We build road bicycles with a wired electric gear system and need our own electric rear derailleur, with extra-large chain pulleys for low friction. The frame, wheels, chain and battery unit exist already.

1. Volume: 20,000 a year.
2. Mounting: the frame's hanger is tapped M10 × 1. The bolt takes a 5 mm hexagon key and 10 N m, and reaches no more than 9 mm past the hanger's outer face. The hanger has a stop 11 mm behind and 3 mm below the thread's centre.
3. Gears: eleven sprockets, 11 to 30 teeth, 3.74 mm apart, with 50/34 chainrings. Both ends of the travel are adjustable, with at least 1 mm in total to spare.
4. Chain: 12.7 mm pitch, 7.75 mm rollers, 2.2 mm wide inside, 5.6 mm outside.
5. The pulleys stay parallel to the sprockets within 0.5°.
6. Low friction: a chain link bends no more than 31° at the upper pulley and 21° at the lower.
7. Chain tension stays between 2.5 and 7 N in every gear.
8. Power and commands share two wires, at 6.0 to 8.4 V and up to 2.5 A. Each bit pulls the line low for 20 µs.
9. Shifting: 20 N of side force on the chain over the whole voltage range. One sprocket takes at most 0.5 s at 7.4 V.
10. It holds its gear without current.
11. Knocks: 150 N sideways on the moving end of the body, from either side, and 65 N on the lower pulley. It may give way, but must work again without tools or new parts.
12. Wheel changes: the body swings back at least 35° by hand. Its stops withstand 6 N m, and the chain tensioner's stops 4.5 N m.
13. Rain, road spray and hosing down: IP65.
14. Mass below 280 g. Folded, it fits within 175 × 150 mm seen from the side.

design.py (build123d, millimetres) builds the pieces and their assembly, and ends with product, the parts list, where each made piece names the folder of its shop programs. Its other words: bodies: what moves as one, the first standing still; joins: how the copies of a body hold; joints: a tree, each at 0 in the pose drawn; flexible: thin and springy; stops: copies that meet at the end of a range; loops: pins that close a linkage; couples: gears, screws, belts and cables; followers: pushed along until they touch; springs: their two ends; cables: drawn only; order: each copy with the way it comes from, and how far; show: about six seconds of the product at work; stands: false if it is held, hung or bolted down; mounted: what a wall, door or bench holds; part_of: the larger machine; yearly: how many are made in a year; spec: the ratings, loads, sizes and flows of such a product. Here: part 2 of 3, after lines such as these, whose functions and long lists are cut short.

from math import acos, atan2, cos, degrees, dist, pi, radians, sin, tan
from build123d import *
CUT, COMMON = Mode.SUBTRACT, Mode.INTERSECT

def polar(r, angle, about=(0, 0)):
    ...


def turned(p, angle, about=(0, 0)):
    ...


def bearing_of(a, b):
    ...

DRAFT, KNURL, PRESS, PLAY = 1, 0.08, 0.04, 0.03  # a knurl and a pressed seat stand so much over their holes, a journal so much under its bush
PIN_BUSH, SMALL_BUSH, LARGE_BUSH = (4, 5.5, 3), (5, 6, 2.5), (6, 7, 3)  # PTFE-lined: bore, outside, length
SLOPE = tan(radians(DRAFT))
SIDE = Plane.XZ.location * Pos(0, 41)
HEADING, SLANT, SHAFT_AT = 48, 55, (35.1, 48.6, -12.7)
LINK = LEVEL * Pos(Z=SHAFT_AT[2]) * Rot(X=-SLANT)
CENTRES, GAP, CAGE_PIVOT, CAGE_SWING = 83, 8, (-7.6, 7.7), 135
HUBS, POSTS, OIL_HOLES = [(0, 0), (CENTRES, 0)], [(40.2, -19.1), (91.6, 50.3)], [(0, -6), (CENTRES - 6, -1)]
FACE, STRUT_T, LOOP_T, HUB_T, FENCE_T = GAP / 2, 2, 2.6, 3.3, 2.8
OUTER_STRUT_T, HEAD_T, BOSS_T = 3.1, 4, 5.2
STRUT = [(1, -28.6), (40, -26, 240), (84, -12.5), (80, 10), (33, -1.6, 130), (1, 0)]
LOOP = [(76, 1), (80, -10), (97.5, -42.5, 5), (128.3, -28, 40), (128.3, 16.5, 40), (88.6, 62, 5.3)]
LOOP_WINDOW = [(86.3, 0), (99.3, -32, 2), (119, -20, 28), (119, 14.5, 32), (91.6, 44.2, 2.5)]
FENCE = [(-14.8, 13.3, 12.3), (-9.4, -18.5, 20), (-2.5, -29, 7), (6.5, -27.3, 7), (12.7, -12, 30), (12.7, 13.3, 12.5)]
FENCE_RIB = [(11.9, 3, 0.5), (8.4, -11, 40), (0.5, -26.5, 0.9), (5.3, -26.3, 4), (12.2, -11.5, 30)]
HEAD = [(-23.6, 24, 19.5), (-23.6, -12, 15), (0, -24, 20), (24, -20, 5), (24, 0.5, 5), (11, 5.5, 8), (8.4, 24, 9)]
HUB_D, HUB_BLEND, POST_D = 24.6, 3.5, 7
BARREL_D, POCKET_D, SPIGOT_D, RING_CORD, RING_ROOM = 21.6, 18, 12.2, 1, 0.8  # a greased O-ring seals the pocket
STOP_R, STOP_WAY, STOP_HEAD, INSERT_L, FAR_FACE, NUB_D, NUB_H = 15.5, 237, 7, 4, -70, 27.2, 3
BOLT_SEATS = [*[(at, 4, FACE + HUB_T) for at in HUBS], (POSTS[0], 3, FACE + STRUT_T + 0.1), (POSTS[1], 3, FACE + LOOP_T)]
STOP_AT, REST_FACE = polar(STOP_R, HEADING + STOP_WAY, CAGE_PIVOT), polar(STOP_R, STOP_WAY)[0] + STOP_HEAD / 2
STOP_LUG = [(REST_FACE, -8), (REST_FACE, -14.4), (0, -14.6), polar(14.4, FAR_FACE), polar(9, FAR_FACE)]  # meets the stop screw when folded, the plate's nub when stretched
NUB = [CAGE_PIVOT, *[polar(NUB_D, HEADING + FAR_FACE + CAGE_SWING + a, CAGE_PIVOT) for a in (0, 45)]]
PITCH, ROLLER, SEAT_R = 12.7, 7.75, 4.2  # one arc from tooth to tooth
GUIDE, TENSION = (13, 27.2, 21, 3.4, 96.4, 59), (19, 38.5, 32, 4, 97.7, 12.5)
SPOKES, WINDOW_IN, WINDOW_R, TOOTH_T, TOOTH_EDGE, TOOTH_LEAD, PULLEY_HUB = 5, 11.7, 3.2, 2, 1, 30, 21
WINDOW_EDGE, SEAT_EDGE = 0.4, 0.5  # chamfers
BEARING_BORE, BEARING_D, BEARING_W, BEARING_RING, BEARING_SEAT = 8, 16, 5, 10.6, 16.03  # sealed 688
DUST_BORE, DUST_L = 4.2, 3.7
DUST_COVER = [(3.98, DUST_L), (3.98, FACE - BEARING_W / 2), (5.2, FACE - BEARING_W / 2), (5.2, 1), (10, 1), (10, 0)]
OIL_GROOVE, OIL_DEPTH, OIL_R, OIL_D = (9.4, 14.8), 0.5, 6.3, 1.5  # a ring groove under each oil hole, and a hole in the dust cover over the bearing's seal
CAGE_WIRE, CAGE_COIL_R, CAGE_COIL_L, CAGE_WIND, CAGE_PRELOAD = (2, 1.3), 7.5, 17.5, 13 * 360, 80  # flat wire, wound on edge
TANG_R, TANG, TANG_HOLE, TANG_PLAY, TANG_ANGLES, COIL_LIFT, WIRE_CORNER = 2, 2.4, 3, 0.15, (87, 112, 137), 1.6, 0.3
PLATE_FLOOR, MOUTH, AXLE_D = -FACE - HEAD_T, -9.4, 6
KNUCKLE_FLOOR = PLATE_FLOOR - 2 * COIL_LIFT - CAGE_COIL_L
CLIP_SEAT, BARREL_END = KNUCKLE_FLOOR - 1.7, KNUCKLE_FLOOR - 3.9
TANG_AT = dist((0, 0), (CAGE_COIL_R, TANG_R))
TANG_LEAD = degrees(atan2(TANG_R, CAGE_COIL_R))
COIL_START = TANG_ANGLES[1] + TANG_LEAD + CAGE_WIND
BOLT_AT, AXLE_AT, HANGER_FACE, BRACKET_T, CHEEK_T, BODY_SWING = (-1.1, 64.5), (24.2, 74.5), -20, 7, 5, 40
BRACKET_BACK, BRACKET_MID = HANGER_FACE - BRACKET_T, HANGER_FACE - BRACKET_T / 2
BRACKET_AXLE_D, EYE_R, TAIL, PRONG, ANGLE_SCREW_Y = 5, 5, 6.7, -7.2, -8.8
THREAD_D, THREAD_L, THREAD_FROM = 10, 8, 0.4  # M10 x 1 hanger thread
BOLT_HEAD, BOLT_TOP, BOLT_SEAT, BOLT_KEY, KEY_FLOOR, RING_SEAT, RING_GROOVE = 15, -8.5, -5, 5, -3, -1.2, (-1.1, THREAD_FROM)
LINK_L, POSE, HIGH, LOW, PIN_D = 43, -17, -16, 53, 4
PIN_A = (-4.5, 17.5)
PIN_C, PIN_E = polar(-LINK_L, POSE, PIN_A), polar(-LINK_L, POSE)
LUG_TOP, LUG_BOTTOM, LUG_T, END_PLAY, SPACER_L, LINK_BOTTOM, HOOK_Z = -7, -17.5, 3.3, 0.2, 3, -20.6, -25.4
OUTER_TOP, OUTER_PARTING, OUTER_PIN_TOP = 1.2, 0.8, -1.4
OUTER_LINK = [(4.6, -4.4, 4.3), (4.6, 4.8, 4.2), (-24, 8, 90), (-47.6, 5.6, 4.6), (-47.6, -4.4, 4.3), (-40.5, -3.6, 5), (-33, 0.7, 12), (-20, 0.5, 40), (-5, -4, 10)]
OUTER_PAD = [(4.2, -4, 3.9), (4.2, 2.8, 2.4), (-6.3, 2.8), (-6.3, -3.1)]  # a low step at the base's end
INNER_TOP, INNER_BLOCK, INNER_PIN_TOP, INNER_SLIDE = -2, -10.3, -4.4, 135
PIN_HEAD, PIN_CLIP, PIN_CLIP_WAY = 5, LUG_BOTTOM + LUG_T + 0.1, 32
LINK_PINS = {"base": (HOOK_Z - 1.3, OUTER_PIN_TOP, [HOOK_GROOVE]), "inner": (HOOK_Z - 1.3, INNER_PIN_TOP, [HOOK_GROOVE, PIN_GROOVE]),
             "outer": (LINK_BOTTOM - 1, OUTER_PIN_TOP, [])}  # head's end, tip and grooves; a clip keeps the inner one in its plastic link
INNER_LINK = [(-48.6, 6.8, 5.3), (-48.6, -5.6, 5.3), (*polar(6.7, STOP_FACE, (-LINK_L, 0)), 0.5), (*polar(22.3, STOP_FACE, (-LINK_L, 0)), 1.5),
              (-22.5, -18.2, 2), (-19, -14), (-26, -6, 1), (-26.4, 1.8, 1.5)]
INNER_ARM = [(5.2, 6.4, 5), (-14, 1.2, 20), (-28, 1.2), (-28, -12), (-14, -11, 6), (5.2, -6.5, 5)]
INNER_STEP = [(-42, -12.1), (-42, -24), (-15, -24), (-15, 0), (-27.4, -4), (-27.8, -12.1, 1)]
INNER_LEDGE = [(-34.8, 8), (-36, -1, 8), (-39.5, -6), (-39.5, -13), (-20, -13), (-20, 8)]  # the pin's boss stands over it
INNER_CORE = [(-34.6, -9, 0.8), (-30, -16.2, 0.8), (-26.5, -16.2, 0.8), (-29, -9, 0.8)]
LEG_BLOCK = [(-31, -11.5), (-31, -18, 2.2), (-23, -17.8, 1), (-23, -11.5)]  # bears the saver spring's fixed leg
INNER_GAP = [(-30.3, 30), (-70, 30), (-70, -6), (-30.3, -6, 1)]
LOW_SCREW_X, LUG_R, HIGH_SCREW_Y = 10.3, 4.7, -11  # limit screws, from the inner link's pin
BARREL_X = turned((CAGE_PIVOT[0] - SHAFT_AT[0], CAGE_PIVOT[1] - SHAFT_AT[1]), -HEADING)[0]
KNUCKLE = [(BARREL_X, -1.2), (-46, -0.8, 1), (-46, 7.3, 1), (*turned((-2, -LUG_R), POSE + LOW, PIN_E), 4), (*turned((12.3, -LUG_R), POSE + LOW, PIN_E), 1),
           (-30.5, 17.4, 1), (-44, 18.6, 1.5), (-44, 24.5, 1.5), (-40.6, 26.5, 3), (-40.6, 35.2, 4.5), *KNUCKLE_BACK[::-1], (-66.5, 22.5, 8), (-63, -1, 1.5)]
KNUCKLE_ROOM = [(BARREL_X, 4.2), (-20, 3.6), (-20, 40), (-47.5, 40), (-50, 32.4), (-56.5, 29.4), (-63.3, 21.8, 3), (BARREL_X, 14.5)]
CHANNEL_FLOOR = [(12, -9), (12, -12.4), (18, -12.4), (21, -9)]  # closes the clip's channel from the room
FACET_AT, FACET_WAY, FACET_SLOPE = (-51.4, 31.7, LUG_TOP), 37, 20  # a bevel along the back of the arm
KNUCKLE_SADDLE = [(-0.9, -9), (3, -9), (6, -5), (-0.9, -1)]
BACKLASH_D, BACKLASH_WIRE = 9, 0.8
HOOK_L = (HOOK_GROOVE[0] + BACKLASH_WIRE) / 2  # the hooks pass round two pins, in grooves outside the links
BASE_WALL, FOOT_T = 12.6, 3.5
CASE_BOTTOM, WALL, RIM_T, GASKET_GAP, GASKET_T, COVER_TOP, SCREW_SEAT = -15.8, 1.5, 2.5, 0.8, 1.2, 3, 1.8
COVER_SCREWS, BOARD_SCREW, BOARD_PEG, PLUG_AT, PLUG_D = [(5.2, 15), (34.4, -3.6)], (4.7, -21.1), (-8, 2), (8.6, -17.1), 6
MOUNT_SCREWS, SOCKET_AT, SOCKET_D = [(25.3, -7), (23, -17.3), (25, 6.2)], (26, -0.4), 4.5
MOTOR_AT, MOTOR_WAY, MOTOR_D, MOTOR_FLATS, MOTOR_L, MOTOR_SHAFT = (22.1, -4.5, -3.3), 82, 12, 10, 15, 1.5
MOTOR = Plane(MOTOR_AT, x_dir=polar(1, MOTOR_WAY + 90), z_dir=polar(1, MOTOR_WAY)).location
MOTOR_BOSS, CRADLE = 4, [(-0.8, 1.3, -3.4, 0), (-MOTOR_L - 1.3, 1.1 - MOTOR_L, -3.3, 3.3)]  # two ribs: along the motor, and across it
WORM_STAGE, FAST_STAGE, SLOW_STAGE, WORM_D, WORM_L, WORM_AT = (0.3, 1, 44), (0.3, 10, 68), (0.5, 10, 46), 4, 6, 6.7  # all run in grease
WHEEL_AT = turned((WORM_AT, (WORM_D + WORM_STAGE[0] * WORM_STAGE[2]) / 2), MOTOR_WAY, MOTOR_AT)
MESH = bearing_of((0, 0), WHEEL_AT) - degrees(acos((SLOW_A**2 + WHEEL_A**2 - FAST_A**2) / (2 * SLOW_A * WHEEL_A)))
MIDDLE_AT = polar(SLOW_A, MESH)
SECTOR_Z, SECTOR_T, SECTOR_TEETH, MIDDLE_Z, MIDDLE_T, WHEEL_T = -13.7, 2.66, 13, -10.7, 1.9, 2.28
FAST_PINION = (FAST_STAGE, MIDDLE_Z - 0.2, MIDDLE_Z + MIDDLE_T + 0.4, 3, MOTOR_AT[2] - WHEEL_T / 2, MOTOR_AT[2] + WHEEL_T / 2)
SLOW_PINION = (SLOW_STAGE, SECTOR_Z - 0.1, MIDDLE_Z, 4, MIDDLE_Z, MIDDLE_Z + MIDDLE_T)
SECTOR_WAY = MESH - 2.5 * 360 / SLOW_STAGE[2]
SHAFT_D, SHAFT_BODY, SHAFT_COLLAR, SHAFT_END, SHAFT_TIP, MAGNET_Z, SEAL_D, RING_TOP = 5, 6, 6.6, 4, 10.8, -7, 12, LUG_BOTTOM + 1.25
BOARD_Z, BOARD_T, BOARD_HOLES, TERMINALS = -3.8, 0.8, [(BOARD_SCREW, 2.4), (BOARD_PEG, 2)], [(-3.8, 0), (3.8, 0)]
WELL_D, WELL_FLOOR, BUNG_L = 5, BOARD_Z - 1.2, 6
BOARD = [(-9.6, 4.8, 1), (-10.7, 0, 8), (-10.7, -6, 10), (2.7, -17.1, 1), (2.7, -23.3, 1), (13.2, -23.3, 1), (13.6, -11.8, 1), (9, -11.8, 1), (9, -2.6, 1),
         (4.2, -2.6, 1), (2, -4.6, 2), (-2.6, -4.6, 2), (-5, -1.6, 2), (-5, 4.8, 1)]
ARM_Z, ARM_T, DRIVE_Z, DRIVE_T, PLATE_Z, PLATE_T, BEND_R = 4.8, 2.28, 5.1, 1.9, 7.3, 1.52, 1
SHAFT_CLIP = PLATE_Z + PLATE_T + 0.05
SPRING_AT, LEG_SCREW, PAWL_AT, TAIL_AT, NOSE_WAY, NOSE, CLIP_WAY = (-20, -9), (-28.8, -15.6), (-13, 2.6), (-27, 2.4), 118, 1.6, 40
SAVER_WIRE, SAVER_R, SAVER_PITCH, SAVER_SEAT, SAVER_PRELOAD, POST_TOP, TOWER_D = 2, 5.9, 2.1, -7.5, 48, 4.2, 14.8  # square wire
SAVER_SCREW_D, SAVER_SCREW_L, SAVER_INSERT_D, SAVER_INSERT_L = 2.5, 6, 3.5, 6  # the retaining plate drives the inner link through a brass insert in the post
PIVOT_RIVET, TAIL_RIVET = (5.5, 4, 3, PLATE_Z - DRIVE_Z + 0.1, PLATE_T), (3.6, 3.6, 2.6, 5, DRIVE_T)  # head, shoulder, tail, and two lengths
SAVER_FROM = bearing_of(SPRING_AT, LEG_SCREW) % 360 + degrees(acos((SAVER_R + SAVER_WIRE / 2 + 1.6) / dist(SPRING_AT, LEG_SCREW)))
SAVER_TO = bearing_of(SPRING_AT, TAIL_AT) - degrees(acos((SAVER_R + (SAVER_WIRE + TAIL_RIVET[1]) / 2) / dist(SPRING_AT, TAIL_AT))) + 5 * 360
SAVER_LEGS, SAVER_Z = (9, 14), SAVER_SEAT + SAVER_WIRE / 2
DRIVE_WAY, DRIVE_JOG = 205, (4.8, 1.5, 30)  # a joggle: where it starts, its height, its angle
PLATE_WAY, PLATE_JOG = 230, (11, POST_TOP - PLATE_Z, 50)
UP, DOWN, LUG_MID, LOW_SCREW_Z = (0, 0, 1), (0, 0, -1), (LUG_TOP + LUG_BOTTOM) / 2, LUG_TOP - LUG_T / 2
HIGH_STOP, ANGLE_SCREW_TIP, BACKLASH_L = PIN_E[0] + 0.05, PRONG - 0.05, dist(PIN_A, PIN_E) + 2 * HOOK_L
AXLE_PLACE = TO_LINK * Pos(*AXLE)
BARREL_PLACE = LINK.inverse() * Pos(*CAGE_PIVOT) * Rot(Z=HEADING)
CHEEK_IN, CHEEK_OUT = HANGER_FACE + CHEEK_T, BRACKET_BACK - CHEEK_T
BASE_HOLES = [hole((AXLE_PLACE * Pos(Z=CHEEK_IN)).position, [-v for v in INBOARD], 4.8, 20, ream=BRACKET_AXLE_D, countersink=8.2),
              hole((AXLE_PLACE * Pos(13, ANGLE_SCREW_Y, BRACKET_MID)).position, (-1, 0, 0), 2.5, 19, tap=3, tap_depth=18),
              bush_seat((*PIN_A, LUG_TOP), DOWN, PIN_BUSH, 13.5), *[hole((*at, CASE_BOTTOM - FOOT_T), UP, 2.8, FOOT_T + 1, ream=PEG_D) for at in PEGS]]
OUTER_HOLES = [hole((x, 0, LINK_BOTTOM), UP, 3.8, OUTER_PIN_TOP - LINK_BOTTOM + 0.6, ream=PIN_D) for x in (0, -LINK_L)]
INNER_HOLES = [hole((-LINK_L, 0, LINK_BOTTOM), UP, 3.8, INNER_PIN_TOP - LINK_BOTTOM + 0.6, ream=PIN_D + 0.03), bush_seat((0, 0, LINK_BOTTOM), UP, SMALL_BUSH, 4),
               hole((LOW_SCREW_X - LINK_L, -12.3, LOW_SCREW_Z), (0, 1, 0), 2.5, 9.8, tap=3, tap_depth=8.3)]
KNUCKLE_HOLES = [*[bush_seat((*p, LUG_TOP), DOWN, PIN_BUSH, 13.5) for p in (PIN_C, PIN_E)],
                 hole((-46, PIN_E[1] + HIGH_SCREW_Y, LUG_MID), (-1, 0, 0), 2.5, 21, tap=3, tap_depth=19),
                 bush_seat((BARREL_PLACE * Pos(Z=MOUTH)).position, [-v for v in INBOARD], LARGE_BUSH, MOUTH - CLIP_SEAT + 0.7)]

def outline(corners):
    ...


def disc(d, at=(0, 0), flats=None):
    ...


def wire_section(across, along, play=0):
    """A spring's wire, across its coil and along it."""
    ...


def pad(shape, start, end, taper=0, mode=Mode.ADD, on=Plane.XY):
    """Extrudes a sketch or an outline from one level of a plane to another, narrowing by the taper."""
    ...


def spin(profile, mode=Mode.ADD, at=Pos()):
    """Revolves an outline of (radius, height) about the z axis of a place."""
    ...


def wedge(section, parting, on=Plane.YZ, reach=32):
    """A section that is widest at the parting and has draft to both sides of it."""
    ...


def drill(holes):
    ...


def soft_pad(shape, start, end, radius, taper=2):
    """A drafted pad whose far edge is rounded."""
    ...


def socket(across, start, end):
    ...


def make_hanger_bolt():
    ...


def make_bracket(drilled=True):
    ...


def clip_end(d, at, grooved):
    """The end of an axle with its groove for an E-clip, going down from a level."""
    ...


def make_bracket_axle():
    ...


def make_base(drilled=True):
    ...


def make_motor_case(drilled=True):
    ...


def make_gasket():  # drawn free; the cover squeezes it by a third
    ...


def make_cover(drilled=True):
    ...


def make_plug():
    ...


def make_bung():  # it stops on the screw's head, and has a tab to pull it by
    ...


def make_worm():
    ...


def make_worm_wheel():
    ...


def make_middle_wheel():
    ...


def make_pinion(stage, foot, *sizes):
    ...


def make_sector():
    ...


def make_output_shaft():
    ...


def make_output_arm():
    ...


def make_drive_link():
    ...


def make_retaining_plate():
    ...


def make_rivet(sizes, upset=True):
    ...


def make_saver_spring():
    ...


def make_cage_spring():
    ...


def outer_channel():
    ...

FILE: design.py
def make_outer_link(drilled=True):
    fall = 8 * SLOPE
    with BuildPart() as ear:
        pad(disc(10, (-LINK_L - 0.2, OUTER_PARTING)) + outline(OUTER_PAD), LUG_TOP, OUTER_TOP + 1)
        add(wedge([(LUG_TOP, -55), (OUTER_TOP + 0.2, -55), (OUTER_TOP + 0.2, 10), (LUG_TOP, 10)], OUTER_PARTING, Plane.ZX), mode=COMMON)
    with BuildPart() as p:
        pad(OUTER_LINK, LINK_BOTTOM, OUTER_TOP)
        pad([(OUTER_PARTING - 8, LINK_BOTTOM + fall), (OUTER_PARTING, LINK_BOTTOM), (4.5, LINK_BOTTOM + fall / 2, 3), (9, LINK_BOTTOM + 3.5), (9, OUTER_TOP - 3.8),
             (3.2, OUTER_TOP - fall / 3, 2), (OUTER_PARTING, OUTER_TOP), (OUTER_PARTING - 8, OUTER_TOP - fall)], -55, 10, mode=COMMON, on=Plane.YZ)
        add(ear.part)
        add(outer_channel(), mode=CUT)
        drill(OUTER_HOLES * drilled)
    return p.part


def inner_gap():
    """The room for the knuckle's lugs, which a slide forms."""
    low, high, way = LUG_BOTTOM - END_PLAY, LUG_TOP + END_PLAY, Plane((-LINK_L, 0), x_dir=polar(1, INNER_SLIDE), z_dir=polar(1, INNER_SLIDE - 90))
    with BuildPart() as p:
        pad([(-16, low + 10 * SLOPE), (48, low - 30 * SLOPE), (48, high + 30 * SLOPE), (-16, high - 10 * SLOPE)], -40, 40, on=way)
        pad(INNER_GAP, LINK_BOTTOM, 0, mode=COMMON)
    return p.part

def make_inner_link(drilled=True):
    with BuildPart() as p:
        add(soft_pad(INNER_LINK, LINK_BOTTOM, INNER_TOP, 0.45, 0.6))
        pad(INNER_STEP, 0, INNER_BLOCK, DRAFT, CUT)
        pad(INNER_LEDGE, 0, INNER_TOP - 1.6, 5, CUT)
        add(soft_pad(INNER_ARM, LINK_BOTTOM, LUG_BOTTOM - END_PLAY, 0.6))
        add(soft_pad(disc(TOWER_D, SPRING_AT), LINK_BOTTOM, SAVER_SEAT, 0.5, 0.6))
        pad(LEG_BLOCK, INNER_BLOCK, SAVER_SEAT + SAVER_WIRE, DRAFT)
        pad(disc(2 * SAVER_R + SAVER_WIRE + 0.6, SPRING_AT), SAVER_SEAT, 0, -DRAFT, CUT)  # room for the coil
        pad(disc(5.2, polar(TOWER_D / 2, 170, SPRING_AT)), INNER_BLOCK, SAVER_SEAT - 0.5, 2)  # ties the tower to the fork
        pad(disc(2 * SAVER_R - SAVER_WIRE - 0.7, SPRING_AT), SAVER_SEAT, POST_TOP, DRAFT)
        add(inner_gap(), mode=CUT)
        pad([turned((SAVER_R + x, y), SAVER_FROM, SPRING_AT) for x in (-1.3, SAVER_WIRE / 2) for y in (-1.5, -SAVER_LEGS[0] - 0.3)[::1 if x < 0 else -1]], SAVER_SEAT, 0, -0.6, CUT)  # the leg's bed
        pad(disc(TOWER_D - 4.6, SPRING_AT), LINK_BOTTOM, SAVER_SEAT - 2.5, DRAFT, CUT)
        pad(disc(5, SPRING_AT), SAVER_SEAT - 2.5, POST_TOP - SAVER_INSERT_L - 2, DRAFT, CUT)
        pad(INNER_CORE, LINK_BOTTOM, INNER_BLOCK - 3.2, DRAFT, CUT)
        for at, d, start, end in (((0, 0), SHAFT_D + 0.4, LINK_BOTTOM, LUG_BOTTOM), (SPRING_AT, SAVER_INSERT_D, POST_TOP, POST_TOP - SAVER_INSERT_L - 0.5),
                                  (LEG_SCREW, 1.7, SAVER_SEAT + SAVER_WIRE, SAVER_SEAT - 5)):
            pad(disc(d, at), start, end, mode=CUT)
        drill(INNER_HOLES * drilled)
    return p.part


def link_pin_profile(name):
    """A headed pin, knurled where it sits in the link's lower ear; two have long heads, with a groove for the backlash spring."""
    (end, tip, _), head, knurl, r = LINK_PINS[name], PIN_HEAD / 2, (PIN_D + KNURL) / 2, (PIN_D - PLAY) / 2
    return [(0, end), (head - 0.3, end), (head, end + 0.3), (head, LINK_BOTTOM), (knurl, LINK_BOTTOM), (knurl, LUG_BOTTOM - 0.6), (r, LUG_BOTTOM - 0.4),
            (r, tip - 0.3), (r - 0.3, tip), (0, tip)]


def make_link_pin(name):
    with BuildPart() as p:
        spin(link_pin_profile(name))
        for d, start, end in LINK_PINS[name][-1]:
            pad(disc(2 * PIN_D) - disc(d), start, end, mode=CUT)
    return p.part


def tang_hole(angle, lead):
    """For a tang at an angle about the cage's axle, square to the coil's end."""
    return Pos(*polar(TANG_AT, angle)) * Rot(Z=angle + lead) * wire_section(*CAGE_WIRE, TANG_PLAY)


def spring_pocket():
    """The cage spring's room, the seal ring's seat, the cored bore of the axle and the tang's hole, which a slide forms."""
    ring, seat = POCKET_D / 2 + RING_CORD, -FACE - BOSS_T - RING_ROOM
    with BuildPart() as p:
        spin([(0, MOUTH + 12), (ring, MOUTH + 12), (ring, seat), (POCKET_D / 2 + 0.2, seat), (POCKET_D / 2, KNUCKLE_FLOOR), (SPIGOT_D / 2, KNUCKLE_FLOOR), (SPIGOT_D / 2 - 0.2, MOUTH),
              (AXLE_D / 2 + 0.3, MOUTH), (AXLE_D / 2 + 0.1, CLIP_SEAT - 0.3), (0, CLIP_SEAT - 0.3)])
        pad(tang_hole(COIL_START + TANG_LEAD - HEADING, -TANG_LEAD), KNUCKLE_FLOOR, KNUCKLE_FLOOR - TANG_HOLE)
    return p.part.moved(BARREL_PLACE)


def clip_channel():
    """The cage clip slides in from the front, across the barrel's end."""
    with BuildPart() as p:
        pad([(y, CLIP_SEAT + z) for y, z in ((4.8, -0.05), (-4.8, -0.05), (-4.8, -1.1), (-3.3, -2.4), (4.8, -2.4))], 4.8, -13, -0.6, on=Plane.YZ)
    return p.part.moved(BARREL_PLACE)


def back_facet():
    with BuildPart() as p:
        pad([polar(-2, -FACET_SLOPE), polar(36, -FACET_SLOPE), (30, 0.6)], -40, 8, on=Plane(FACET_AT, x_dir=polar(1, FACET_WAY + 90), z_dir=polar(1, FACET_WAY)))
    return p.part


def make_knuckle(drilled=True):
    grow, r = abs(PIN_E[0] - BARREL_X) * SLOPE, BARREL_D / 2
    with BuildPart() as room:
        pad([(3.4, LUG_BOTTOM + LUG_T - 0.3), (45, LUG_BOTTOM + LUG_T - 0.3), (45, LUG_TOP - LUG_T + 0.3), (3.4, LUG_TOP - LUG_T + 0.3)], -25, -66, 0.6, on=Plane.YZ)
        pad(KNUCKLE_ROOM, LINK_BOTTOM, 0, mode=COMMON)
        pad(CHANNEL_FLOOR, -52.6, -66, -0.6, CUT, on=Plane.YZ)
    with BuildPart() as barrel:
        pad(STOP_LUG, MOUTH - 5, MOUTH)
        add(wedge([(-20, MOUTH - 4.2), (20, MOUTH - 4.2), (20, MOUTH), (-20, MOUTH)], 0), mode=COMMON)
        spin([(0, MOUTH), (r, MOUTH), (r, BARREL_END + 0.3, 2), (0, BARREL_END - 0.1)])
    with BuildPart() as p:
        pad(KNUCKLE, LINK_BOTTOM, 0)
        add(wedge([(-10, LUG_BOTTOM - grow), (45, LUG_BOTTOM - grow), (45, LUG_TOP + grow), (-10, LUG_TOP + grow)], BARREL_X), mode=COMMON)
        add([room.part, back_facet()], mode=CUT)
        add([barrel.part.moved(BARREL_PLACE), wedge(KNUCKLE_SADDLE, BARREL_X, reach=4)])
        add([spring_pocket(), clip_channel()], mode=CUT)
        drill(KNUCKLE_HOLES * drilled)
    return p.part


def cage_axle_profile(grooved=True):
    top, under = -FACE - 1.2, -FACE - 3.2
    return [(0, top), (4.7, top), (5, top - 0.3), (5, under), ((AXLE_D - PLAY) / 2, under), *clip_end(AXLE_D, CLIP_SEAT, grooved)]


def make_cage_axle():
    return make_turned(cage_axle_profile())


def cage_frame(side, strut):
    """Strut, hub and guard loop, which both plates share; side is 1 for the inner plate."""
    with BuildSketch() as loop:
        add(outline(LOOP) - outline(LOOP_WINDOW) + disc(HUB_D, HUBS[1]))
        fillet([v for v in loop.vertices() if abs(dist((v.X, v.Y), HUBS[1]) - HUB_D / 2) < 0.01 and v.Y], HUB_BLEND)
    with BuildPart() as p:
        pad(loop.sketch, FACE, FACE + LOOP_T, 2)
        fillet(p.faces().sort_by(Axis.Z)[-1].edges(), 1.9)
        add(soft_pad(STRUT, FACE, FACE + strut, 1.2))
        spin([(0, FACE), (HUB_D / 2 - 1.8, FACE + LOOP_T - 0.2), (6.5, FACE + HUB_T, 8), (0, FACE + HUB_T)], at=Pos(*HUBS[1]))
        if side < 0:
            mirror(about=Plane.XY, mode=Mode.REPLACE)
    return p.part


def oil_grooves():
    """They lead the oil to a dust cover's hole, whichever way that points."""
    with BuildPart() as p:
        for at in HUBS:
            pad(disc(OIL_GROOVE[1], at) - disc(OIL_GROOVE[0], at), FACE, FACE + OIL_DEPTH)
    return p.part


def make_inner_plate():
    with BuildPart() as p:
        add([cage_frame(1, STRUT_T), soft_pad(FENCE, FACE, FACE + FENCE_T, 1.2, 8), soft_pad(FENCE_RIB, FACE + 1, FACE + FENCE_T + 1.2, 0.3, 3)])
        spin([(0, FACE), (9, FACE), (9, FACE + FENCE_T - 0.2), (6.5, FACE + HUB_T, 5), (0, FACE + HUB_T)], at=Pos(*HUBS[0]))
        for at, d, top in BOLT_SEATS:
            spin([(0, 0), (d / 2 + 0.1, 0), (d / 2 + 0.1, top - d / 2 - 0.1), (d + 0.1, top - 0.1), (d + 0.1, top + 1), (0, top + 1)], CUT, Pos(*at))
        for at in OIL_HOLES:
            pad(disc(2.2, at), 0, 2 * GAP, mode=CUT)
        add(oil_grooves(), mode=CUT)
    return p.part


def make_outer_plate():
    with BuildPart() as p:
        add([cage_frame(-1, OUTER_STRUT_T), soft_pad(HEAD, -FACE, -FACE - HEAD_T, 1.2)])
        pad(disc(NUB_D, CAGE_PIVOT) & outline(NUB), PLATE_FLOOR, MOUTH - NUB_H, DRAFT)
        pad(disc(BARREL_D + 0.8, CAGE_PIVOT), MOUTH - NUB_H, -FACE - BOSS_T, DRAFT, CUT)
        pad(disc(BARREL_D, CAGE_PIVOT), PLATE_FLOOR, -FACE - BOSS_T, 2)
        pad(disc(POCKET_D, CAGE_PIVOT) - disc(SPIGOT_D, CAGE_PIVOT), PLATE_FLOOR, MOUTH, mode=CUT)
        for at in (*HUBS, STOP_AT):  # the guide pulley's boss keeps its whole wall, under the spring's last coil
            pad(disc(10.4, at), -FACE - 1, -FACE - BOSS_T, 2)
        for angle in TANG_ANGLES:
            pad(Pos(*CAGE_PIVOT) * tang_hole(angle, TANG_LEAD), PLATE_FLOOR, PLATE_FLOOR + TANG_HOLE, mode=CUT)
        for at in POSTS:
            pad(disc(POST_D, at), -FACE, FACE, DRAFT)
            pad(disc(4, at), FACE, FACE - 4, mode=CUT)
            pad(disc(3.2, at), FACE - 4, -FACE + 1, DRAFT, CUT)
        for at, depth in (*[(at, INSERT_L + 0.3) for at in HUBS], (STOP_AT, BOSS_T)):  # blind under the seal ring
            pad(disc(5, at), -FACE, -FACE - depth, mode=CUT)
        add(make_cage_axle().moved(Pos(*CAGE_PIVOT)), mode=CUT)
    return p.part


def windows(rim, spoke, spoke_way, smaller=0):
    with BuildSketch() as s:
        Circle(rim - smaller)
        Circle(WINDOW_IN + smaller, mode=CUT)
        with PolarLocations(rim / 2 + 1, SPOKES, spoke_way):
            Rectangle(rim, spoke + 2 * smaller, mode=CUT)
        if smaller < WINDOW_R:
            fillet(s.vertices(), WINDOW_R - smaller)
    return s.sketch


def roller_seats(teeth, tooth_way):
    root = (PITCH / sin(pi / teeth) - ROLLER) / 2
    return [polar(root + SEAT_R, tooth_way + 360 * (k + 0.5) / teeth) for k in range(teeth)]


def make_pulley(teeth, tip, rim, spoke, tooth_way, spoke_way):
    hub, half, web = PULLEY_HUB / 2, BEARING_W / 2, TOOTH_T / 2
    lead = tan(radians(TOOTH_LEAD))
    side = [(BEARING_SEAT / 2, half), (hub, half), (hub, web), (tip - TOOTH_EDGE, web), (tip, web - TOOTH_EDGE * lead)]
    seat = [(0, half), (SEAT_R + SEAT_EDGE, half), (SEAT_R + SEAT_EDGE, web), (SEAT_R, web - SEAT_EDGE * lead)]
    with BuildPart() as p:
        spin(side + [(r, -z) for r, z in side[::-1]])
        pad(windows(rim, spoke, spoke_way), -half, half, mode=CUT)
        chamfer(p.edges(Select.NEW).filter_by(Plane.XY), WINDOW_EDGE)
        for at in roller_seats(teeth, tooth_way):
            spin(seat + [(r, -z) for r, z in seat[::-1]], CUT, Pos(*at))
    return p.part


def make_turned(profile):
    with BuildPart() as p:
        spin(profile)
    return p.part


def make_dust_cover():
    with BuildPart() as p:
        spin([(DUST_BORE / 2, 0), (DUST_BORE / 2, DUST_L), *DUST_COVER])
        pad(disc(OIL_D, (OIL_R, 0)), 0, DUST_L, mode=CUT)
    return p.part


def make_tube(inside, outside, length):
    return make_turned([(inside / 2, 0), (outside / 2, 0), (outside / 2, length), (inside / 2, length)])


def make_backlash_spring():
    """The room of its coils and hooks, which the two pins cross."""
    with BuildPart() as p:
        add(make_tube(BACKLASH_D - 2 * BACKLASH_WIRE, BACKLASH_D, BACKLASH_L))
        with Locations((0, 0, HOOK_L), (0, 0, BACKLASH_L - HOOK_L)):
            Cylinder(PIN_HEAD / 2 + 0.1, 2 * BACKLASH_D, rotation=(90, 0, 0), mode=CUT)
    return p.part


def make_bush(bore, outside, length):
    return make_tube(bore, outside + PRESS, length)


def make_board():
    with BuildPart() as p:
        pad(BOARD, 0, BOARD_T)
        for at, d in BOARD_HOLES:
            pad(disc(d, at), 0, BOARD_T, mode=CUT)
    return p.part


def make_motor():
    with BuildPart() as p:
        pad(disc(MOTOR_D, flats=MOTOR_FLATS), 0, -MOTOR_L)
        pad(disc(MOTOR_BOSS), 0.7, -MOTOR_L - 1)
        pad(disc(MOTOR_SHAFT + 0.06), 1, -MOTOR_L + 1, mode=CUT)
        with Locations([(*at, -MOTOR_L - 1) for at in TERMINALS]):
            Box(0.4, 1.5, 2)
    return p.part


def make_bolt_ring():
    with BuildPart() as p:
        add(make_tube(THREAD_D - 1, 11.8, 1))
        pad([(0, 0), (2, -7), (3, -7)], 0, 1, mode=CUT)
    return p.part


def make_socket():
    with BuildPart() as p:
        pad(disc(SOCKET_D), 0, 6)
        pad(disc(3), 0, 5, mode=CUT)
        for x in (-1, 1):
            pad(disc(0.8, (x, 0)), 6, 7)
    return p.part


def make_pan_screw(d, length, head, height, tapping=True):
    tip = [(d / 2, 0.8 * d - length), (0.2, -length)] if tapping else [(d / 2, 0.1 * d - length), (0.4 * d, -length)]
    with BuildPart() as p:
        spin([(0, height), (head / 2, height, height / 2), (head / 2, 0), (d / 2, 0), *tip, (0, -length)])
        with Locations((0, 0, height)):
            for angle in (0, 90):
                Box(0.55 * head, 0.14 * head, 1.3 * height, rotation=(0, 0, angle), mode=CUT)
    return p.part


def make_socket_screw(d, length, key, head):
    """head: the outline from the shank up to the top face."""
    with BuildPart() as p:
        spin([(0, -length), (0.4 * d, -length), (d / 2, 0.1 * d - length), *head, (0, head[-1][1])])
        socket(key, head[-1][1], head[-1][1] - 0.45 * d)
    return p.part


def make_countersunk(d, length, key):
    return make_socket_screw(d, length, key, [(d / 2, -d / 2 - 0.2), (d, -0.2), (d, 0)])


def make_set_screw(length):
    return make_socket_screw(3, length, 1.5, [(1.5, 0)])


def make_e_clip(groove, outside, thickness):
    with BuildPart() as p:
        pad(disc(outside), 0, thickness)
        pad(disc(groove), 0, thickness, mode=CUT)
        pad([(0, 0.42 * groove), (-0.55 * groove, 0.42 * groove), (-outside, 0.8 * groove), (-outside, -0.8 * groove), (-0.55 * groove, -0.42 * groove), (0, -0.42 * groove)], 0, thickness, mode=CUT)
    return p.part


def make_pin(d, length):
    return make_turned([(0, 0), (0.4 * d, 0), (d / 2, 0.1 * d), (d / 2, length - 0.1 * d), (0.4 * d, length), (0, length)])

if __name__ == "__main__":
    link = SIDE * LINK

    inner, outer = link * Rot(Z=POSE), link * Pos(*PIN_A) * Rot(Z=POSE)
    flip, along_x = Rot(X=180), Rot(Y=90)
    small_screw, mount_screw = make_pan_screw(2.2, 6.5, 4.2, 1.8), make_pan_screw(2.9, 9.5, 5.5, 2.4)
    small_clip, spacer = make_e_clip(3.2, 7, 0.6), make_tube(PIN_D + 0.2, 7, SPACER_L)
    pulley_bolt, post_bolt, dust_cover = make_countersunk(4, 15, 2.5), make_countersunk(3, 8, 2), make_dust_cover()
    small_insert, large_insert = make_tube(3, 4, -INSERT_L), make_tube(4, 5, -INSERT_L)
    pin_bush, small_bush, large_bush = (make_bush(*sizes) for sizes in (PIN_BUSH, SMALL_BUSH, LARGE_BUSH))
    inner_ring, outer_ring = make_tube(BEARING_BORE, BEARING_RING, BEARING_W), make_tube(BEARING_RING + 0.1, BEARING_D, BEARING_W)
    assembly = Compound(children=[
        SIDE * make_bracket(),  # Bracket-1
        SIDE * Pos(*BOLT_AT, HANGER_FACE) * make_hanger_bolt(),  # Hanger bolt-1
        SIDE * Pos(*BOLT_AT, HANGER_FACE + RING_GROOVE[0]) * make_bolt_ring(),  # Bolt ring-1
        link * make_base(),  # Base-1
        link * AXLE_PLACE * Pos(Z=CHEEK_IN) * make_bracket_axle(),  # Bracket axle-1
        link * AXLE_PLACE * Pos(Z=BRACKET_BACK - 0.5) * make_tube(5.3, 10, 0.5),  # Wave washer-1
        link * AXLE_PLACE * Pos(ANGLE_SCREW_TIP + 16, ANGLE_SCREW_Y, BRACKET_MID) * along_x * make_set_screw(16),  # Angle screw-1
        link * make_motor_case(),  # Motor case-1
        link * Pos(Z=(GASKET_GAP - GASKET_T) / 2) * make_gasket(),  # Gasket-1
        link * make_cover(),  # Cover-1
        link * Pos(*PLUG_AT, COVER_TOP - 1.8) * make_plug(),  # Plug-1
        link * Pos(*BOARD_SCREW, WELL_FLOOR - 1.8 - BUNG_L) * make_bung(),  # Bung-1
        link * Pos(Z=GASKET_GAP) * make_tube(SHAFT_BODY - 0.3, SEAL_D + 0.2, 2),  # Shaft seal-1
        link * Pos(Z=LUG_BOTTOM + 0.7) * Torus(SHAFT_D / 2 + 0.5, 0.5),  # O-ring-1
        link * Pos(*SOCKET_AT, CASE_BOTTOM) * make_socket(),  # Socket-1
        link * Pos(Z=BOARD_Z) * make_board(),  # Board-1
        link * MOTOR * make_motor(),  # Motor-1
        link * MOTOR * Pos(Z=1.05 - MOTOR_L) * make_pin(MOTOR_SHAFT, MOTOR_L + 9),  # Motor shaft-1
        link * MOTOR * Pos(Z=WORM_AT) * make_worm(),  # Worm-1
        link * Pos(*WHEEL_AT, MOTOR_AT[2]) * Rot(Z=MOTOR_WAY - 90) * make_worm_wheel(),  # Worm wheel-1
        link * Pos(*WHEEL_AT) * Rot(Z=bearing_of(WHEEL_AT, MIDDLE_AT)) * make_pinion(*FAST_PINION),  # Fast pinion-1
        link * Pos(*MIDDLE_AT, MIDDLE_Z) * Rot(Z=bearing_of(MIDDLE_AT, WHEEL_AT) + 180 / FAST_STAGE[2]) * make_middle_wheel(),  # Middle wheel-1
        link * Pos(*MIDDLE_AT) * Rot(Z=MESH + 180) * make_pinion(*SLOW_PINION),  # Slow pinion-1
        link * Pos(Z=SECTOR_Z) * Rot(Z=SECTOR_WAY) * make_sector(),  # Sector-1
        link * Rot(Z=SECTOR_WAY) * make_output_shaft(),  # Output shaft-1
        link * Pos(Z=MAGNET_Z) * make_tube(SHAFT_BODY + 0.05, 10, 2),  # Magnet-1
        *[link * Pos(*at, SCREW_SEAT) * small_screw for at in COVER_SCREWS],  # Small screw
        link * Pos(*BOARD_SCREW, WELL_FLOOR) * flip * small_screw,  # Small screw-3
        inner * Pos(*LEG_SCREW, SAVER_SEAT + SAVER_WIRE) * small_screw,  # Small screw-4
        inner * Pos(*SPRING_AT, POST_TOP) * make_tube(SAVER_SCREW_D, SAVER_INSERT_D, -SAVER_INSERT_L),  # Saver insert-1
        inner * Pos(*SPRING_AT, POST_TOP + PLATE_T) * make_pan_screw(SAVER_SCREW_D, SAVER_SCREW_L, 4.5, 1.7, tapping=False),  # Saver screw-1
        *[link * Pos(*at, CASE_BOTTOM - FOOT_T) * flip * mount_screw for at in MOUNT_SCREWS],  # Mount screw
        outer * make_outer_link(),  # Outer link-1
        inner * make_inner_link(),  # Inner link-1
        link * make_knuckle(),  # Knuckle-1
        link * Pos(*PIN_A) * make_link_pin("base"),  # Base pin-1
        link * Pos(*PIN_E) * make_link_pin("inner"),  # Inner pin-1
        link * Pos(*PIN_C) * make_link_pin("outer"),  # Outer pin-1
        *[link * Pos(*at, z) * pin_bush for at in (PIN_A, PIN_C, PIN_E) for z in (LUG_BOTTOM + 0.15, LUG_TOP - LUG_T + 0.15)],  # Pin bush
        *[link * Pos(Z=z) * small_bush for z in (RING_TOP, LINK_BOTTOM + 0.2)],  # Small bush
        link * Pos(Z=GASKET_GAP) * flip * large_bush,  # Large bush-1
        link * BARREL_PLACE * Pos(Z=CLIP_SEAT + 0.1) * large_bush,  # Large bush-2
        link * BARREL_PLACE * Pos(Z=MOUTH) * flip * large_bush,  # Large bush-3
        *[link * Pos(*at, LUG_TOP + END_PLAY) * spacer for at in (PIN_A, PIN_C)],  # Spacer
        link * Pos(*PIN_A, HOOK_Z) * Rot(Z=bearing_of(PIN_A, PIN_E)) * along_x * Rot(Z=90) * Pos(Z=-HOOK_L) * make_backlash_spring(),  # Backlash spring-1
        inner * Pos(LOW_SCREW_X - LINK_L, -LUG_R - 10, LOW_SCREW_Z) * Rot(X=90) * make_set_screw(10),  # Low screw-1
        link * Pos(HIGH_STOP - 16, PIN_E[1] + HIGH_SCREW_Y, LUG_MID) * Rot(Y=-90) * make_set_screw(16),  # High screw-1
        inner * Pos(Z=ARM_Z) * make_output_arm(),  # Output arm-1
        inner * Pos(*PAWL_AT, DRIVE_Z) * Rot(Z=DRIVE_WAY) * make_drive_link(),  # Drive link-1
        inner * Pos(Z=PLATE_Z) * Rot(Z=PLATE_WAY) * make_retaining_plate(),  # Retaining plate-1
        inner * Pos(*PAWL_AT, PLATE_Z) * make_rivet(PIVOT_RIVET),  # Pivot rivet-1
        inner * Pos(*TAIL_AT, DRIVE_Z + DRIVE_JOG[1]) * make_rivet(TAIL_RIVET),  # Tail rivet-1
        inner * Pos(*SPRING_AT, SAVER_Z) * make_saver_spring(),  # Saver spring-1
        link * Pos(Z=SHAFT_CLIP + 0.02) * Rot(Z=CLIP_WAY) * small_clip,  # Small clip-1
        link * AXLE_PLACE * Pos(Z=CHEEK_OUT - END_PLAY - 0.63) * small_clip,  # Small clip-2
        inner * Pos(-LINK_L, 0, PIN_CLIP + 0.02) * Rot(Z=PIN_CLIP_WAY) * small_clip,  # Small clip-3
        link * BARREL_PLACE * Pos(Z=CLIP_SEAT - 0.77) * Rot(Z=180) * make_e_clip(4, 9, 0.7),  # Cage clip-1
        SIDE * Pos(*CAGE_PIVOT, -FACE - BOSS_T - RING_ROOM / 2) * Torus((POCKET_D + RING_CORD) / 2, RING_CORD / 2),  # Seal ring-1
        SIDE * Pos(*CAGE_PIVOT, KNUCKLE_FLOOR + COIL_LIFT) * make_cage_spring(),  # Cage spring-1
        SIDE * Pos(*CAGE_PIVOT) * make_cage_axle(),  # Cage axle-1
        SIDE * make_outer_plate(),  # Outer plate-1
        SIDE * make_inner_plate(),  # Inner plate-1
        *[SIDE * Pos(*at, -FACE) * large_insert for at in HUBS],  # Large insert
        SIDE * Pos(*STOP_AT, -FACE - BOSS_T) * flip * large_insert,  # Large insert-3
        *[SIDE * Pos(*at, FACE) * small_insert for at in POSTS],  # Small insert
        SIDE * Pos(*STOP_AT, -FACE - BOSS_T) * flip * make_socket_screw(4, INSERT_L, 3, [(2, 0), (STOP_HEAD / 2, 0), (STOP_HEAD / 2, 4, 0.4)]),  # Stop screw-1
        *[SIDE * Pos(*at, top) * pulley_bolt for at, _, top in BOLT_SEATS[:2]],  # Pulley bolt
        *[SIDE * Pos(*at, top) * post_bolt for at, _, top in BOLT_SEATS[2:]],  # Post bolt
        *[SIDE * Pos(*at) * Rot(X=angle) * Pos(Z=-FACE) * dust_cover for angle in (0, 180) for at in HUBS],  # Dust cover
        *[SIDE * Pos(*at, -BEARING_W / 2) * inner_ring for at in HUBS],  # Inner ring
        *[SIDE * Pos(*at, -BEARING_W / 2) * outer_ring for at in HUBS],  # Outer ring
        SIDE * Pos(*HUBS[0]) * make_pulley(*GUIDE),  # Guide pulley-1
        SIDE * Pos(*HUBS[1]) * make_pulley(*TENSION),  # Tension pulley-1
    ])


def spot(frame, *p):
    return list((SIDE * frame * Pos(*p)).position)


def way(frame, *v):
    return list(Vector(spot(frame, *v)) - Vector(spot(frame, 0, 0, 0)))


def made(folder, material, finish, **more):
    return {"folder": folder, "material": material, "finish": finish, **more}


def screw(name, finish="blackened steel", **more):
    return {"bought": name, "material": "stainless steel 304", "finish": finish, **more}


def thread(male, d, pitch, start, end):
    return {"male": male, "d": d, "pitch": pitch, "from": list(start), "to": list(end)}


def tapped(holes):
    return [thread(False, h["tap"], 0.5, h["at"], Vector(h["at"]) + Vector(h["along"]) * h["tap_depth"]) for h in holes if "tap" in h]


def copies(name, count):
    return [f"{name}-{k + 1}" for k in range(count)]


def put(names, direction=None, travel=30):
    return {"put": names.split(", "), **({"from": direction, "travel": travel} if direction else {})}


def steer(name, *path):
    return {"put": [name], "path": list(path)}


def hinge(name, on, moves, at, axis, **more):
    return {"name": name, "type": "hinge", "on": on, "moves": moves, "at": at, "axis": axis, **more}


def lead(colour, *corners):
    """A wire inside the motor unit."""
    corners = [Vector(spot(LINK, *p)) for p in corners]
    ways = [corners[min(k + 1, len(corners) - 1)] - corners[max(k - 1, 0)] for k in range(len(corners))]
    return {"d": 0.8, "finish": f"{colour} plastic", "through": [["base", list(p), list(v.normalized())] for p, v in zip(corners, ways)]}


INNER, FLAT = LINK * Rot(Z=POSE), Pos()
WHEELWARD, OUTBOARD, ABOVE, BELOW = [0, -1, 0], [0, 1, 0], way(LINK, 0, 0, 1), way(LINK, 0, 0, -1)
REAR, FRONT = way(LINK, 1, 0, 0), way(LINK, -1, 0, 0)
RATIOS = [-z1 / z2 for _, z1, z2 in (WORM_STAGE, FAST_STAGE, SLOW_STAGE)]
TURNS = 1 / (RATIOS[0] * RATIOS[1] * RATIOS[2])
CAST, STEEL, GEAR_STEEL, SPRING_WIRE, BLACK = "aluminium A380", "steel DC01", "steel C45", "stainless spring steel 301", "#2b2b2e plastic"
FILLED, CARBON = "PA6-GF30", "#38363a plastic"
KNUCKLE_BUSHES = [*copies("Pin bush", 6)[2:], "Large bush-2", "Large bush-3"]
MOTOR_NAME = "DC motor 12 x 10 x 15, neodymium, 7.4 V 3 W, 25400 rpm, stalls at 4.6 N mm and 2 A, knurled shaft"
SUPPLY_RUN = [(28, -5, -7.2), (27.9, -14, -7.5), (25.6, -19.4, -7.6), (22.8, -22.4, -7.5), (14.5, -21.4, -6.4)]
MOTOR_RUNS = [[(12.3, -17.5, -2.1), (12.9, -20.3, -2.2)], [(12.7, -14.8, -1.9), (13.3, -18.5, -2), (14.6, -22, -2), (21.5, -22.7, -2.2)]]
SAVER_TIPS = [(*turned((SAVER_R, side * leg), angle, SPRING_AT), SAVER_Z + SAVER_PITCH * (angle - SAVER_FROM) / 360)
              for side, leg, angle in zip((-1, 1), SAVER_LEGS, (SAVER_FROM, SAVER_TO))]

product = {
    "name": "Electric rear derailleur with oversized pulley cage",
    "yearly": 20000,
    "part_of": "road bicycle", "stands": False, "mounted": ["Hanger bolt-1", "Bracket-1"],
    "pieces": {
        "Bracket": made("bracket", CAST, "#26262c paint"),
        "Hanger bolt": made("hanger_bolt", "bolt steel 23MnB4", "zinc steel", threads=[thread(True, THREAD_D, 1, (0, 0, THREAD_FROM), (0, 0, THREAD_L))]),
        "Base": made("base", CAST, "#555864 paint", threads=tapped(BASE_HOLES)),
        "Bracket axle": made("bracket_axle", "stainless steel 304", "blackened steel"),
        "Motor case": made("motor_case", FILLED, "#3a3a3c plastic"),
        "Gasket": made("gasket", "foam", "#4a2a32 rubber"),  # closed-cell silicone sponge
        "Cover": made("cover", FILLED, BLACK),
        "Plug": made("plug", "silicone", "#4a2a36 rubber"),
        "Bung": made("bung", "silicone", "#4a2a36 rubber"),
        "Board": made("board", "FR4", "green plastic"),
        "Worm": made("worm", "stainless steel 303", "stainless steel"),
        "Worm wheel": made("worm_wheel", "brass C260", "brass"),
        "Fast pinion": made("fast_pinion", "alloy steel 42CrMo4", "steel"),
        "Middle wheel": made("middle_wheel", GEAR_STEEL, "steel"),
        "Slow pinion": made("slow_pinion", "alloy steel 42CrMo4", "steel"),
        "Sector": made("sector", GEAR_STEEL, "steel"),
        "Output shaft": made("output_shaft", "stainless steel 420", "stainless steel"),
        **{f"{name.title()} pin": made(f"{name}_pin", "stainless steel 304", "stainless steel") for name in LINK_PINS},
        "Outer link": made("outer_link", CAST, "#34363f paint"),
        "Inner link": made("inner_link", FILLED, BLACK, threads=tapped(INNER_HOLES)),
        "Knuckle": made("knuckle", FILLED, "#5c5e66 plastic", threads=tapped(KNUCKLE_HOLES)),
        "Backlash spring": made("backlash_spring", "spring steel", "blackened steel"),
        "Output arm": made("output_arm", GEAR_STEEL, "nickel"),
        "Drive link": made("drive_link", STEEL, "nickel"),
        "Retaining plate": made("retaining_plate", STEEL, "#2b2b2e paint"),
        "Pivot rivet": made("pivot_rivet", "stainless steel 304", "stainless steel", set=True),
        "Tail rivet": made("tail_rivet", "stainless steel 304", "stainless steel", set=True),
        "Saver spring": made("saver_spring", SPRING_WIRE, "stainless steel"),
        "Cage spring": made("cage_spring", SPRING_WIRE, "stainless steel"),
        "Cage axle": made("cage_axle", "stainless steel 304", "stainless steel"),
        "Outer plate": made("outer_plate", FILLED, CARBON),
        "Inner plate": made("inner_plate", FILLED, CARBON),
        "Dust cover": made("dust_cover", "aluminium 6061-T6", "#26262c anodised"),
        "Guide pulley": made("guide_pulley", "aluminium 7075-T6", "#26262c anodised"),
        "Tension pulley": made("tension_pulley", "aluminium 7075-T6", "#26262c anodised"),
        "Bolt ring": {"bought": "retaining ring 9 x 1, split", "material": "spring steel", "finish": "zinc steel", "flexible": True},
        "Wave washer": {"bought": "DIN137 M5", "finish": "stainless steel"},
        **{f"{name} screw": screw(f"ISO4026 M3x{length} with locking patch") for name, length in (("Angle", 16), ("High", 16), ("Low", 10))},
        "Shaft seal": {"bought": "shaft seal 6 x 12 x 2", "material": "rubber FKM", "finish": "#4a2a36 rubber"},
        "Seal ring": {"bought": f"ORING {POCKET_D}x{RING_CORD}", "material": "rubber NBR"},
        **{f"{name} bush": {"bought": "PTFE-lined plain bearing bush {} x {} x {}".format(*sizes), "material": "phosphor bronze", "finish": "bronze"}
           for name, sizes in (("Pin", PIN_BUSH), ("Small", SMALL_BUSH), ("Large", LARGE_BUSH))},
        "O-ring": {"bought": "ORING 5x1", "material": "rubber NBR"},

        "Socket": {"bought": "sealed two-pole socket 4.5 x 6, 12 V 2 A", "material": "PBT-GF30", "finish": "black plastic", "grams": 0.2},
        "Motor": {"bought": MOTOR_NAME, "material": "steel", "finish": "zinc steel", "grams": 7},
        "Motor shaft": {"bought": MOTOR_NAME, "material": "steel", "finish": "steel"},
        "Magnet": {"bought": "ring magnet 10 x 6 x 2, magnetised across", "material": "neodymium", "finish": "nickel", "grams": 0.8},
        "Small screw": screw("TAPPING 2.2x6.5"),
        "Mount screw": screw("TAPPING 2.9x9.5"),
        "Spacer": {"bought": "nylon spacer 4.2 x 7 x 3", "material": "PA6", "finish": "black plastic"},
        "Small clip": {"bought": "DIN6799 3.2", "finish": "stainless steel"},
        "Cage clip": {"bought": "DIN6799 4", "finish": "stainless steel"},
        "Large insert": {"bought": "INSERT M4x4"},
        "Small insert": {"bought": "INSERT M3x4"},
        "Saver insert": {"bought": "INSERT M2.5x6"},
        "Saver screw": screw("pan head screw JIS B1111 M2.5x6 A2-70 with locking patch", threads=[thread(True, SAVER_SCREW_D, 0.45, (0, 0, 0), (0, 0, -SAVER_SCREW_L))]),
        "Stop screw": screw("ISO4762 M4x4 with locking patch", "stainless steel"),
        "Pulley bolt": screw("countersunk screw DIN 7991 M4x15 with locking patch", "stainless steel", threads=[thread(True, 4, 0.7, (0, 0, -2.2), (0, 0, -15))]),
        "Post bolt": screw("countersunk screw DIN 7991 M3x8 with locking patch", "stainless steel", threads=[thread(True, 3, 0.5, (0, 0, -1.7), (0, 0, -8))]),
        **{f"{name} ring": {"bought": "BEARING 688 2RS", "material": "stainless steel 420"} for name in ("Inner", "Outer")},
    },
    "bodies": {
        "frame": ["Bracket-1", "Hanger bolt-1", "Bolt ring-1", "Wave washer-1"],
        "base": ["Base-1", "Bracket axle-1", "Small clip-2", "Angle screw-1", "Motor case-1", "Gasket-1", "Cover-1", "Plug-1", "Bung-1", "Shaft seal-1", "O-ring-1", "Socket-1", "Board-1", "Motor-1",
                 *copies("Small screw", 3), *copies("Mount screw", 3), *copies("Pin bush", 2), "Small bush-1", "Large bush-1"],
        "rotor": ["Motor shaft-1", "Worm-1"], "worm wheel": ["Worm wheel-1", "Fast pinion-1"], "middle gear": ["Middle wheel-1", "Slow pinion-1"],
        "output": ["Output shaft-1", "Sector-1", "Magnet-1", "Output arm-1", "Small clip-1"],
        "inner link": ["Inner link-1", "Small bush-2", "Inner pin-1", "Small clip-3", "Low screw-1", "Retaining plate-1", "Pivot rivet-1", "Saver spring-1", "Small screw-4", "Saver insert-1", "Saver screw-1"],
        "drive link": ["Drive link-1", "Tail rivet-1"],
        "outer link": ["Outer link-1", "Base pin-1", "Outer pin-1", *copies("Spacer", 2), "Backlash spring-1"],
        "knuckle": ["Knuckle-1", "High screw-1", "Cage spring-1", "Seal ring-1", *KNUCKLE_BUSHES],
        "cage": ["Outer plate-1", "Inner plate-1", "Cage axle-1", "Cage clip-1", "Stop screw-1", *copies("Large insert", 3), *copies("Small insert", 2), *copies("Pulley bolt", 2),
                 *copies("Post bolt", 2), *copies("Dust cover", 4), *copies("Inner ring", 2)],
        "guide pulley": ["Guide pulley-1", "Outer ring-1"], "tension pulley": ["Tension pulley-1", "Outer ring-2"],
    },
    "joins": [
        ["Worm-1", "Motor shaft-1", "press"], ["Worm wheel-1", "Fast pinion-1", "press"], ["Middle wheel-1", "Slow pinion-1", "press"],  # on knurls; the worm wheel on its pinion's turned-down teeth
        ["Inner pin-1", "Inner link-1", "press"], *[[c, "Outer link-1", "press"] for c in ("Base pin-1", "Outer pin-1")],  # on knurls
        *[[c, "Output shaft-1", "press"] for c in ("Sector-1", "Output arm-1")],  # on ground flats
        *[[c, "Base-1", "press"] for c in copies("Pin bush", 2)], *[[c, "Knuckle-1", "press"] for c in KNUCKLE_BUSHES],
        ["Small bush-1", "Motor case-1", "press"], ["Small bush-2", "Inner link-1", "press"],
        ["Magnet-1", "Output shaft-1", "glue"],  # on the collar, at any angle: the controller learns it
        ["Outer ring-1", "Guide pulley-1", "glue"], ["Outer ring-2", "Tension pulley-1", "glue"],  # retaining compound
        ["Socket-1", "Motor case-1", "glue"], ["Bung-1", "Motor case-1", "press"], *[[c, "Cover-1", "press"] for c in ("Plug-1", "Shaft seal-1", "Large bush-1")],
        ["Pivot rivet-1", "Retaining plate-1", "stake"], ["Tail rivet-1", "Drive link-1", "stake"], ["Cage axle-1", "Outer plate-1", "overmould"],
        *[[c, "Outer plate-1", "press"] for c in (*copies("Large insert", 3), *copies("Small insert", 2))], ["Saver insert-1", "Inner link-1", "press"],  # melted in hot
    ],
    "joints": [
        hinge("body angle", "frame", "base", spot(FLAT, *AXLE_AT, BRACKET_MID), WHEELWARD, range=[0, BODY_SWING]),  # the chain keeps it on the angle screw, which sets where 0 lies
        hinge("motor", "base", "rotor", spot(LINK * MOTOR, 0, 0, 0), way(LINK * MOTOR, 0, 0, 1), range=[LOW * TURNS, HIGH * TURNS], after={"saver": 0}),
        hinge("worm wheel", "base", "worm wheel", spot(LINK, *WHEEL_AT, MIDDLE_Z), ABOVE),
        hinge("middle gear", "base", "middle gear", spot(LINK, *MIDDLE_AT, MIDDLE_Z), ABOVE),
        hinge("shift", "base", "output", spot(LINK, 0, 0, 0), ABOVE, range=[HIGH, LOW], after={"saver": 0}),  # the saver stays latched in a shift
        hinge("saver", "output", "inner link", spot(LINK, 0, 0, PLATE_Z), ABOVE, range=[0, LOW - HIGH], after={"motor": HIGH * TURNS}, holds_by=["Drive link-1", "Output arm-1"]),
        hinge("release", "inner link", "drive link", spot(INNER, *PAWL_AT, DRIVE_Z + 1), ABOVE, range=[0, 12]),
        hinge("outer link", "base", "outer link", spot(LINK, *PIN_A, LUG_MID), ABOVE),
        hinge("knuckle", "inner link", "knuckle", spot(LINK, *PIN_E, LUG_MID), ABOVE),
        hinge("cage", "knuckle", "cage", spot(FLAT, *CAGE_PIVOT, KNUCKLE_FLOOR), WHEELWARD, range=[-CAGE_SWING, 0]),
        *[hinge(name, "cage", name, spot(FLAT, *at, 0), WHEELWARD) for name, at in zip(("guide pulley", "tension pulley"), HUBS)],
    ],
    "loops": [{"between": ["outer link", "knuckle"], "at": spot(LINK, *PIN_C, LUG_MID), "axis": ABOVE}],
    "couples": [{"follows": "worm wheel", "drive": "motor", "ratio": RATIOS[0], "between": ["Worm wheel-1", "Worm-1"]},
                {"follows": "middle gear", "drive": "worm wheel", "ratio": RATIOS[1], "between": ["Middle wheel-1", "Fast pinion-1"]},
                {"follows": "shift", "drive": "middle gear", "ratio": RATIOS[2], "between": ["Sector-1", "Slow pinion-1"]}],
    "followers": [{"joint": "release", "between": ["Drive link-1", "Output arm-1"], "toward": -1}],
    "stops": [{"joint": "body angle", "at": 0, "between": ["Angle screw-1", "Bracket-1"]}, {"joint": "body angle", "at": BODY_SWING, "between": ["Base-1", "Bracket-1"]},
              {"joint": "shift", "at": HIGH, "between": ["High screw-1", "Inner link-1"]}, {"joint": "shift", "at": LOW, "between": ["Low screw-1", "Knuckle-1"]},
              {"joint": "saver", "at": LOW - HIGH, "between": ["Low screw-1", "Knuckle-1"]},
              {"joint": "cage", "at": 0, "between": ["Stop screw-1", "Knuckle-1"]}, {"joint": "cage", "at": -CAGE_SWING, "between": ["Outer plate-1", "Knuckle-1"]}],
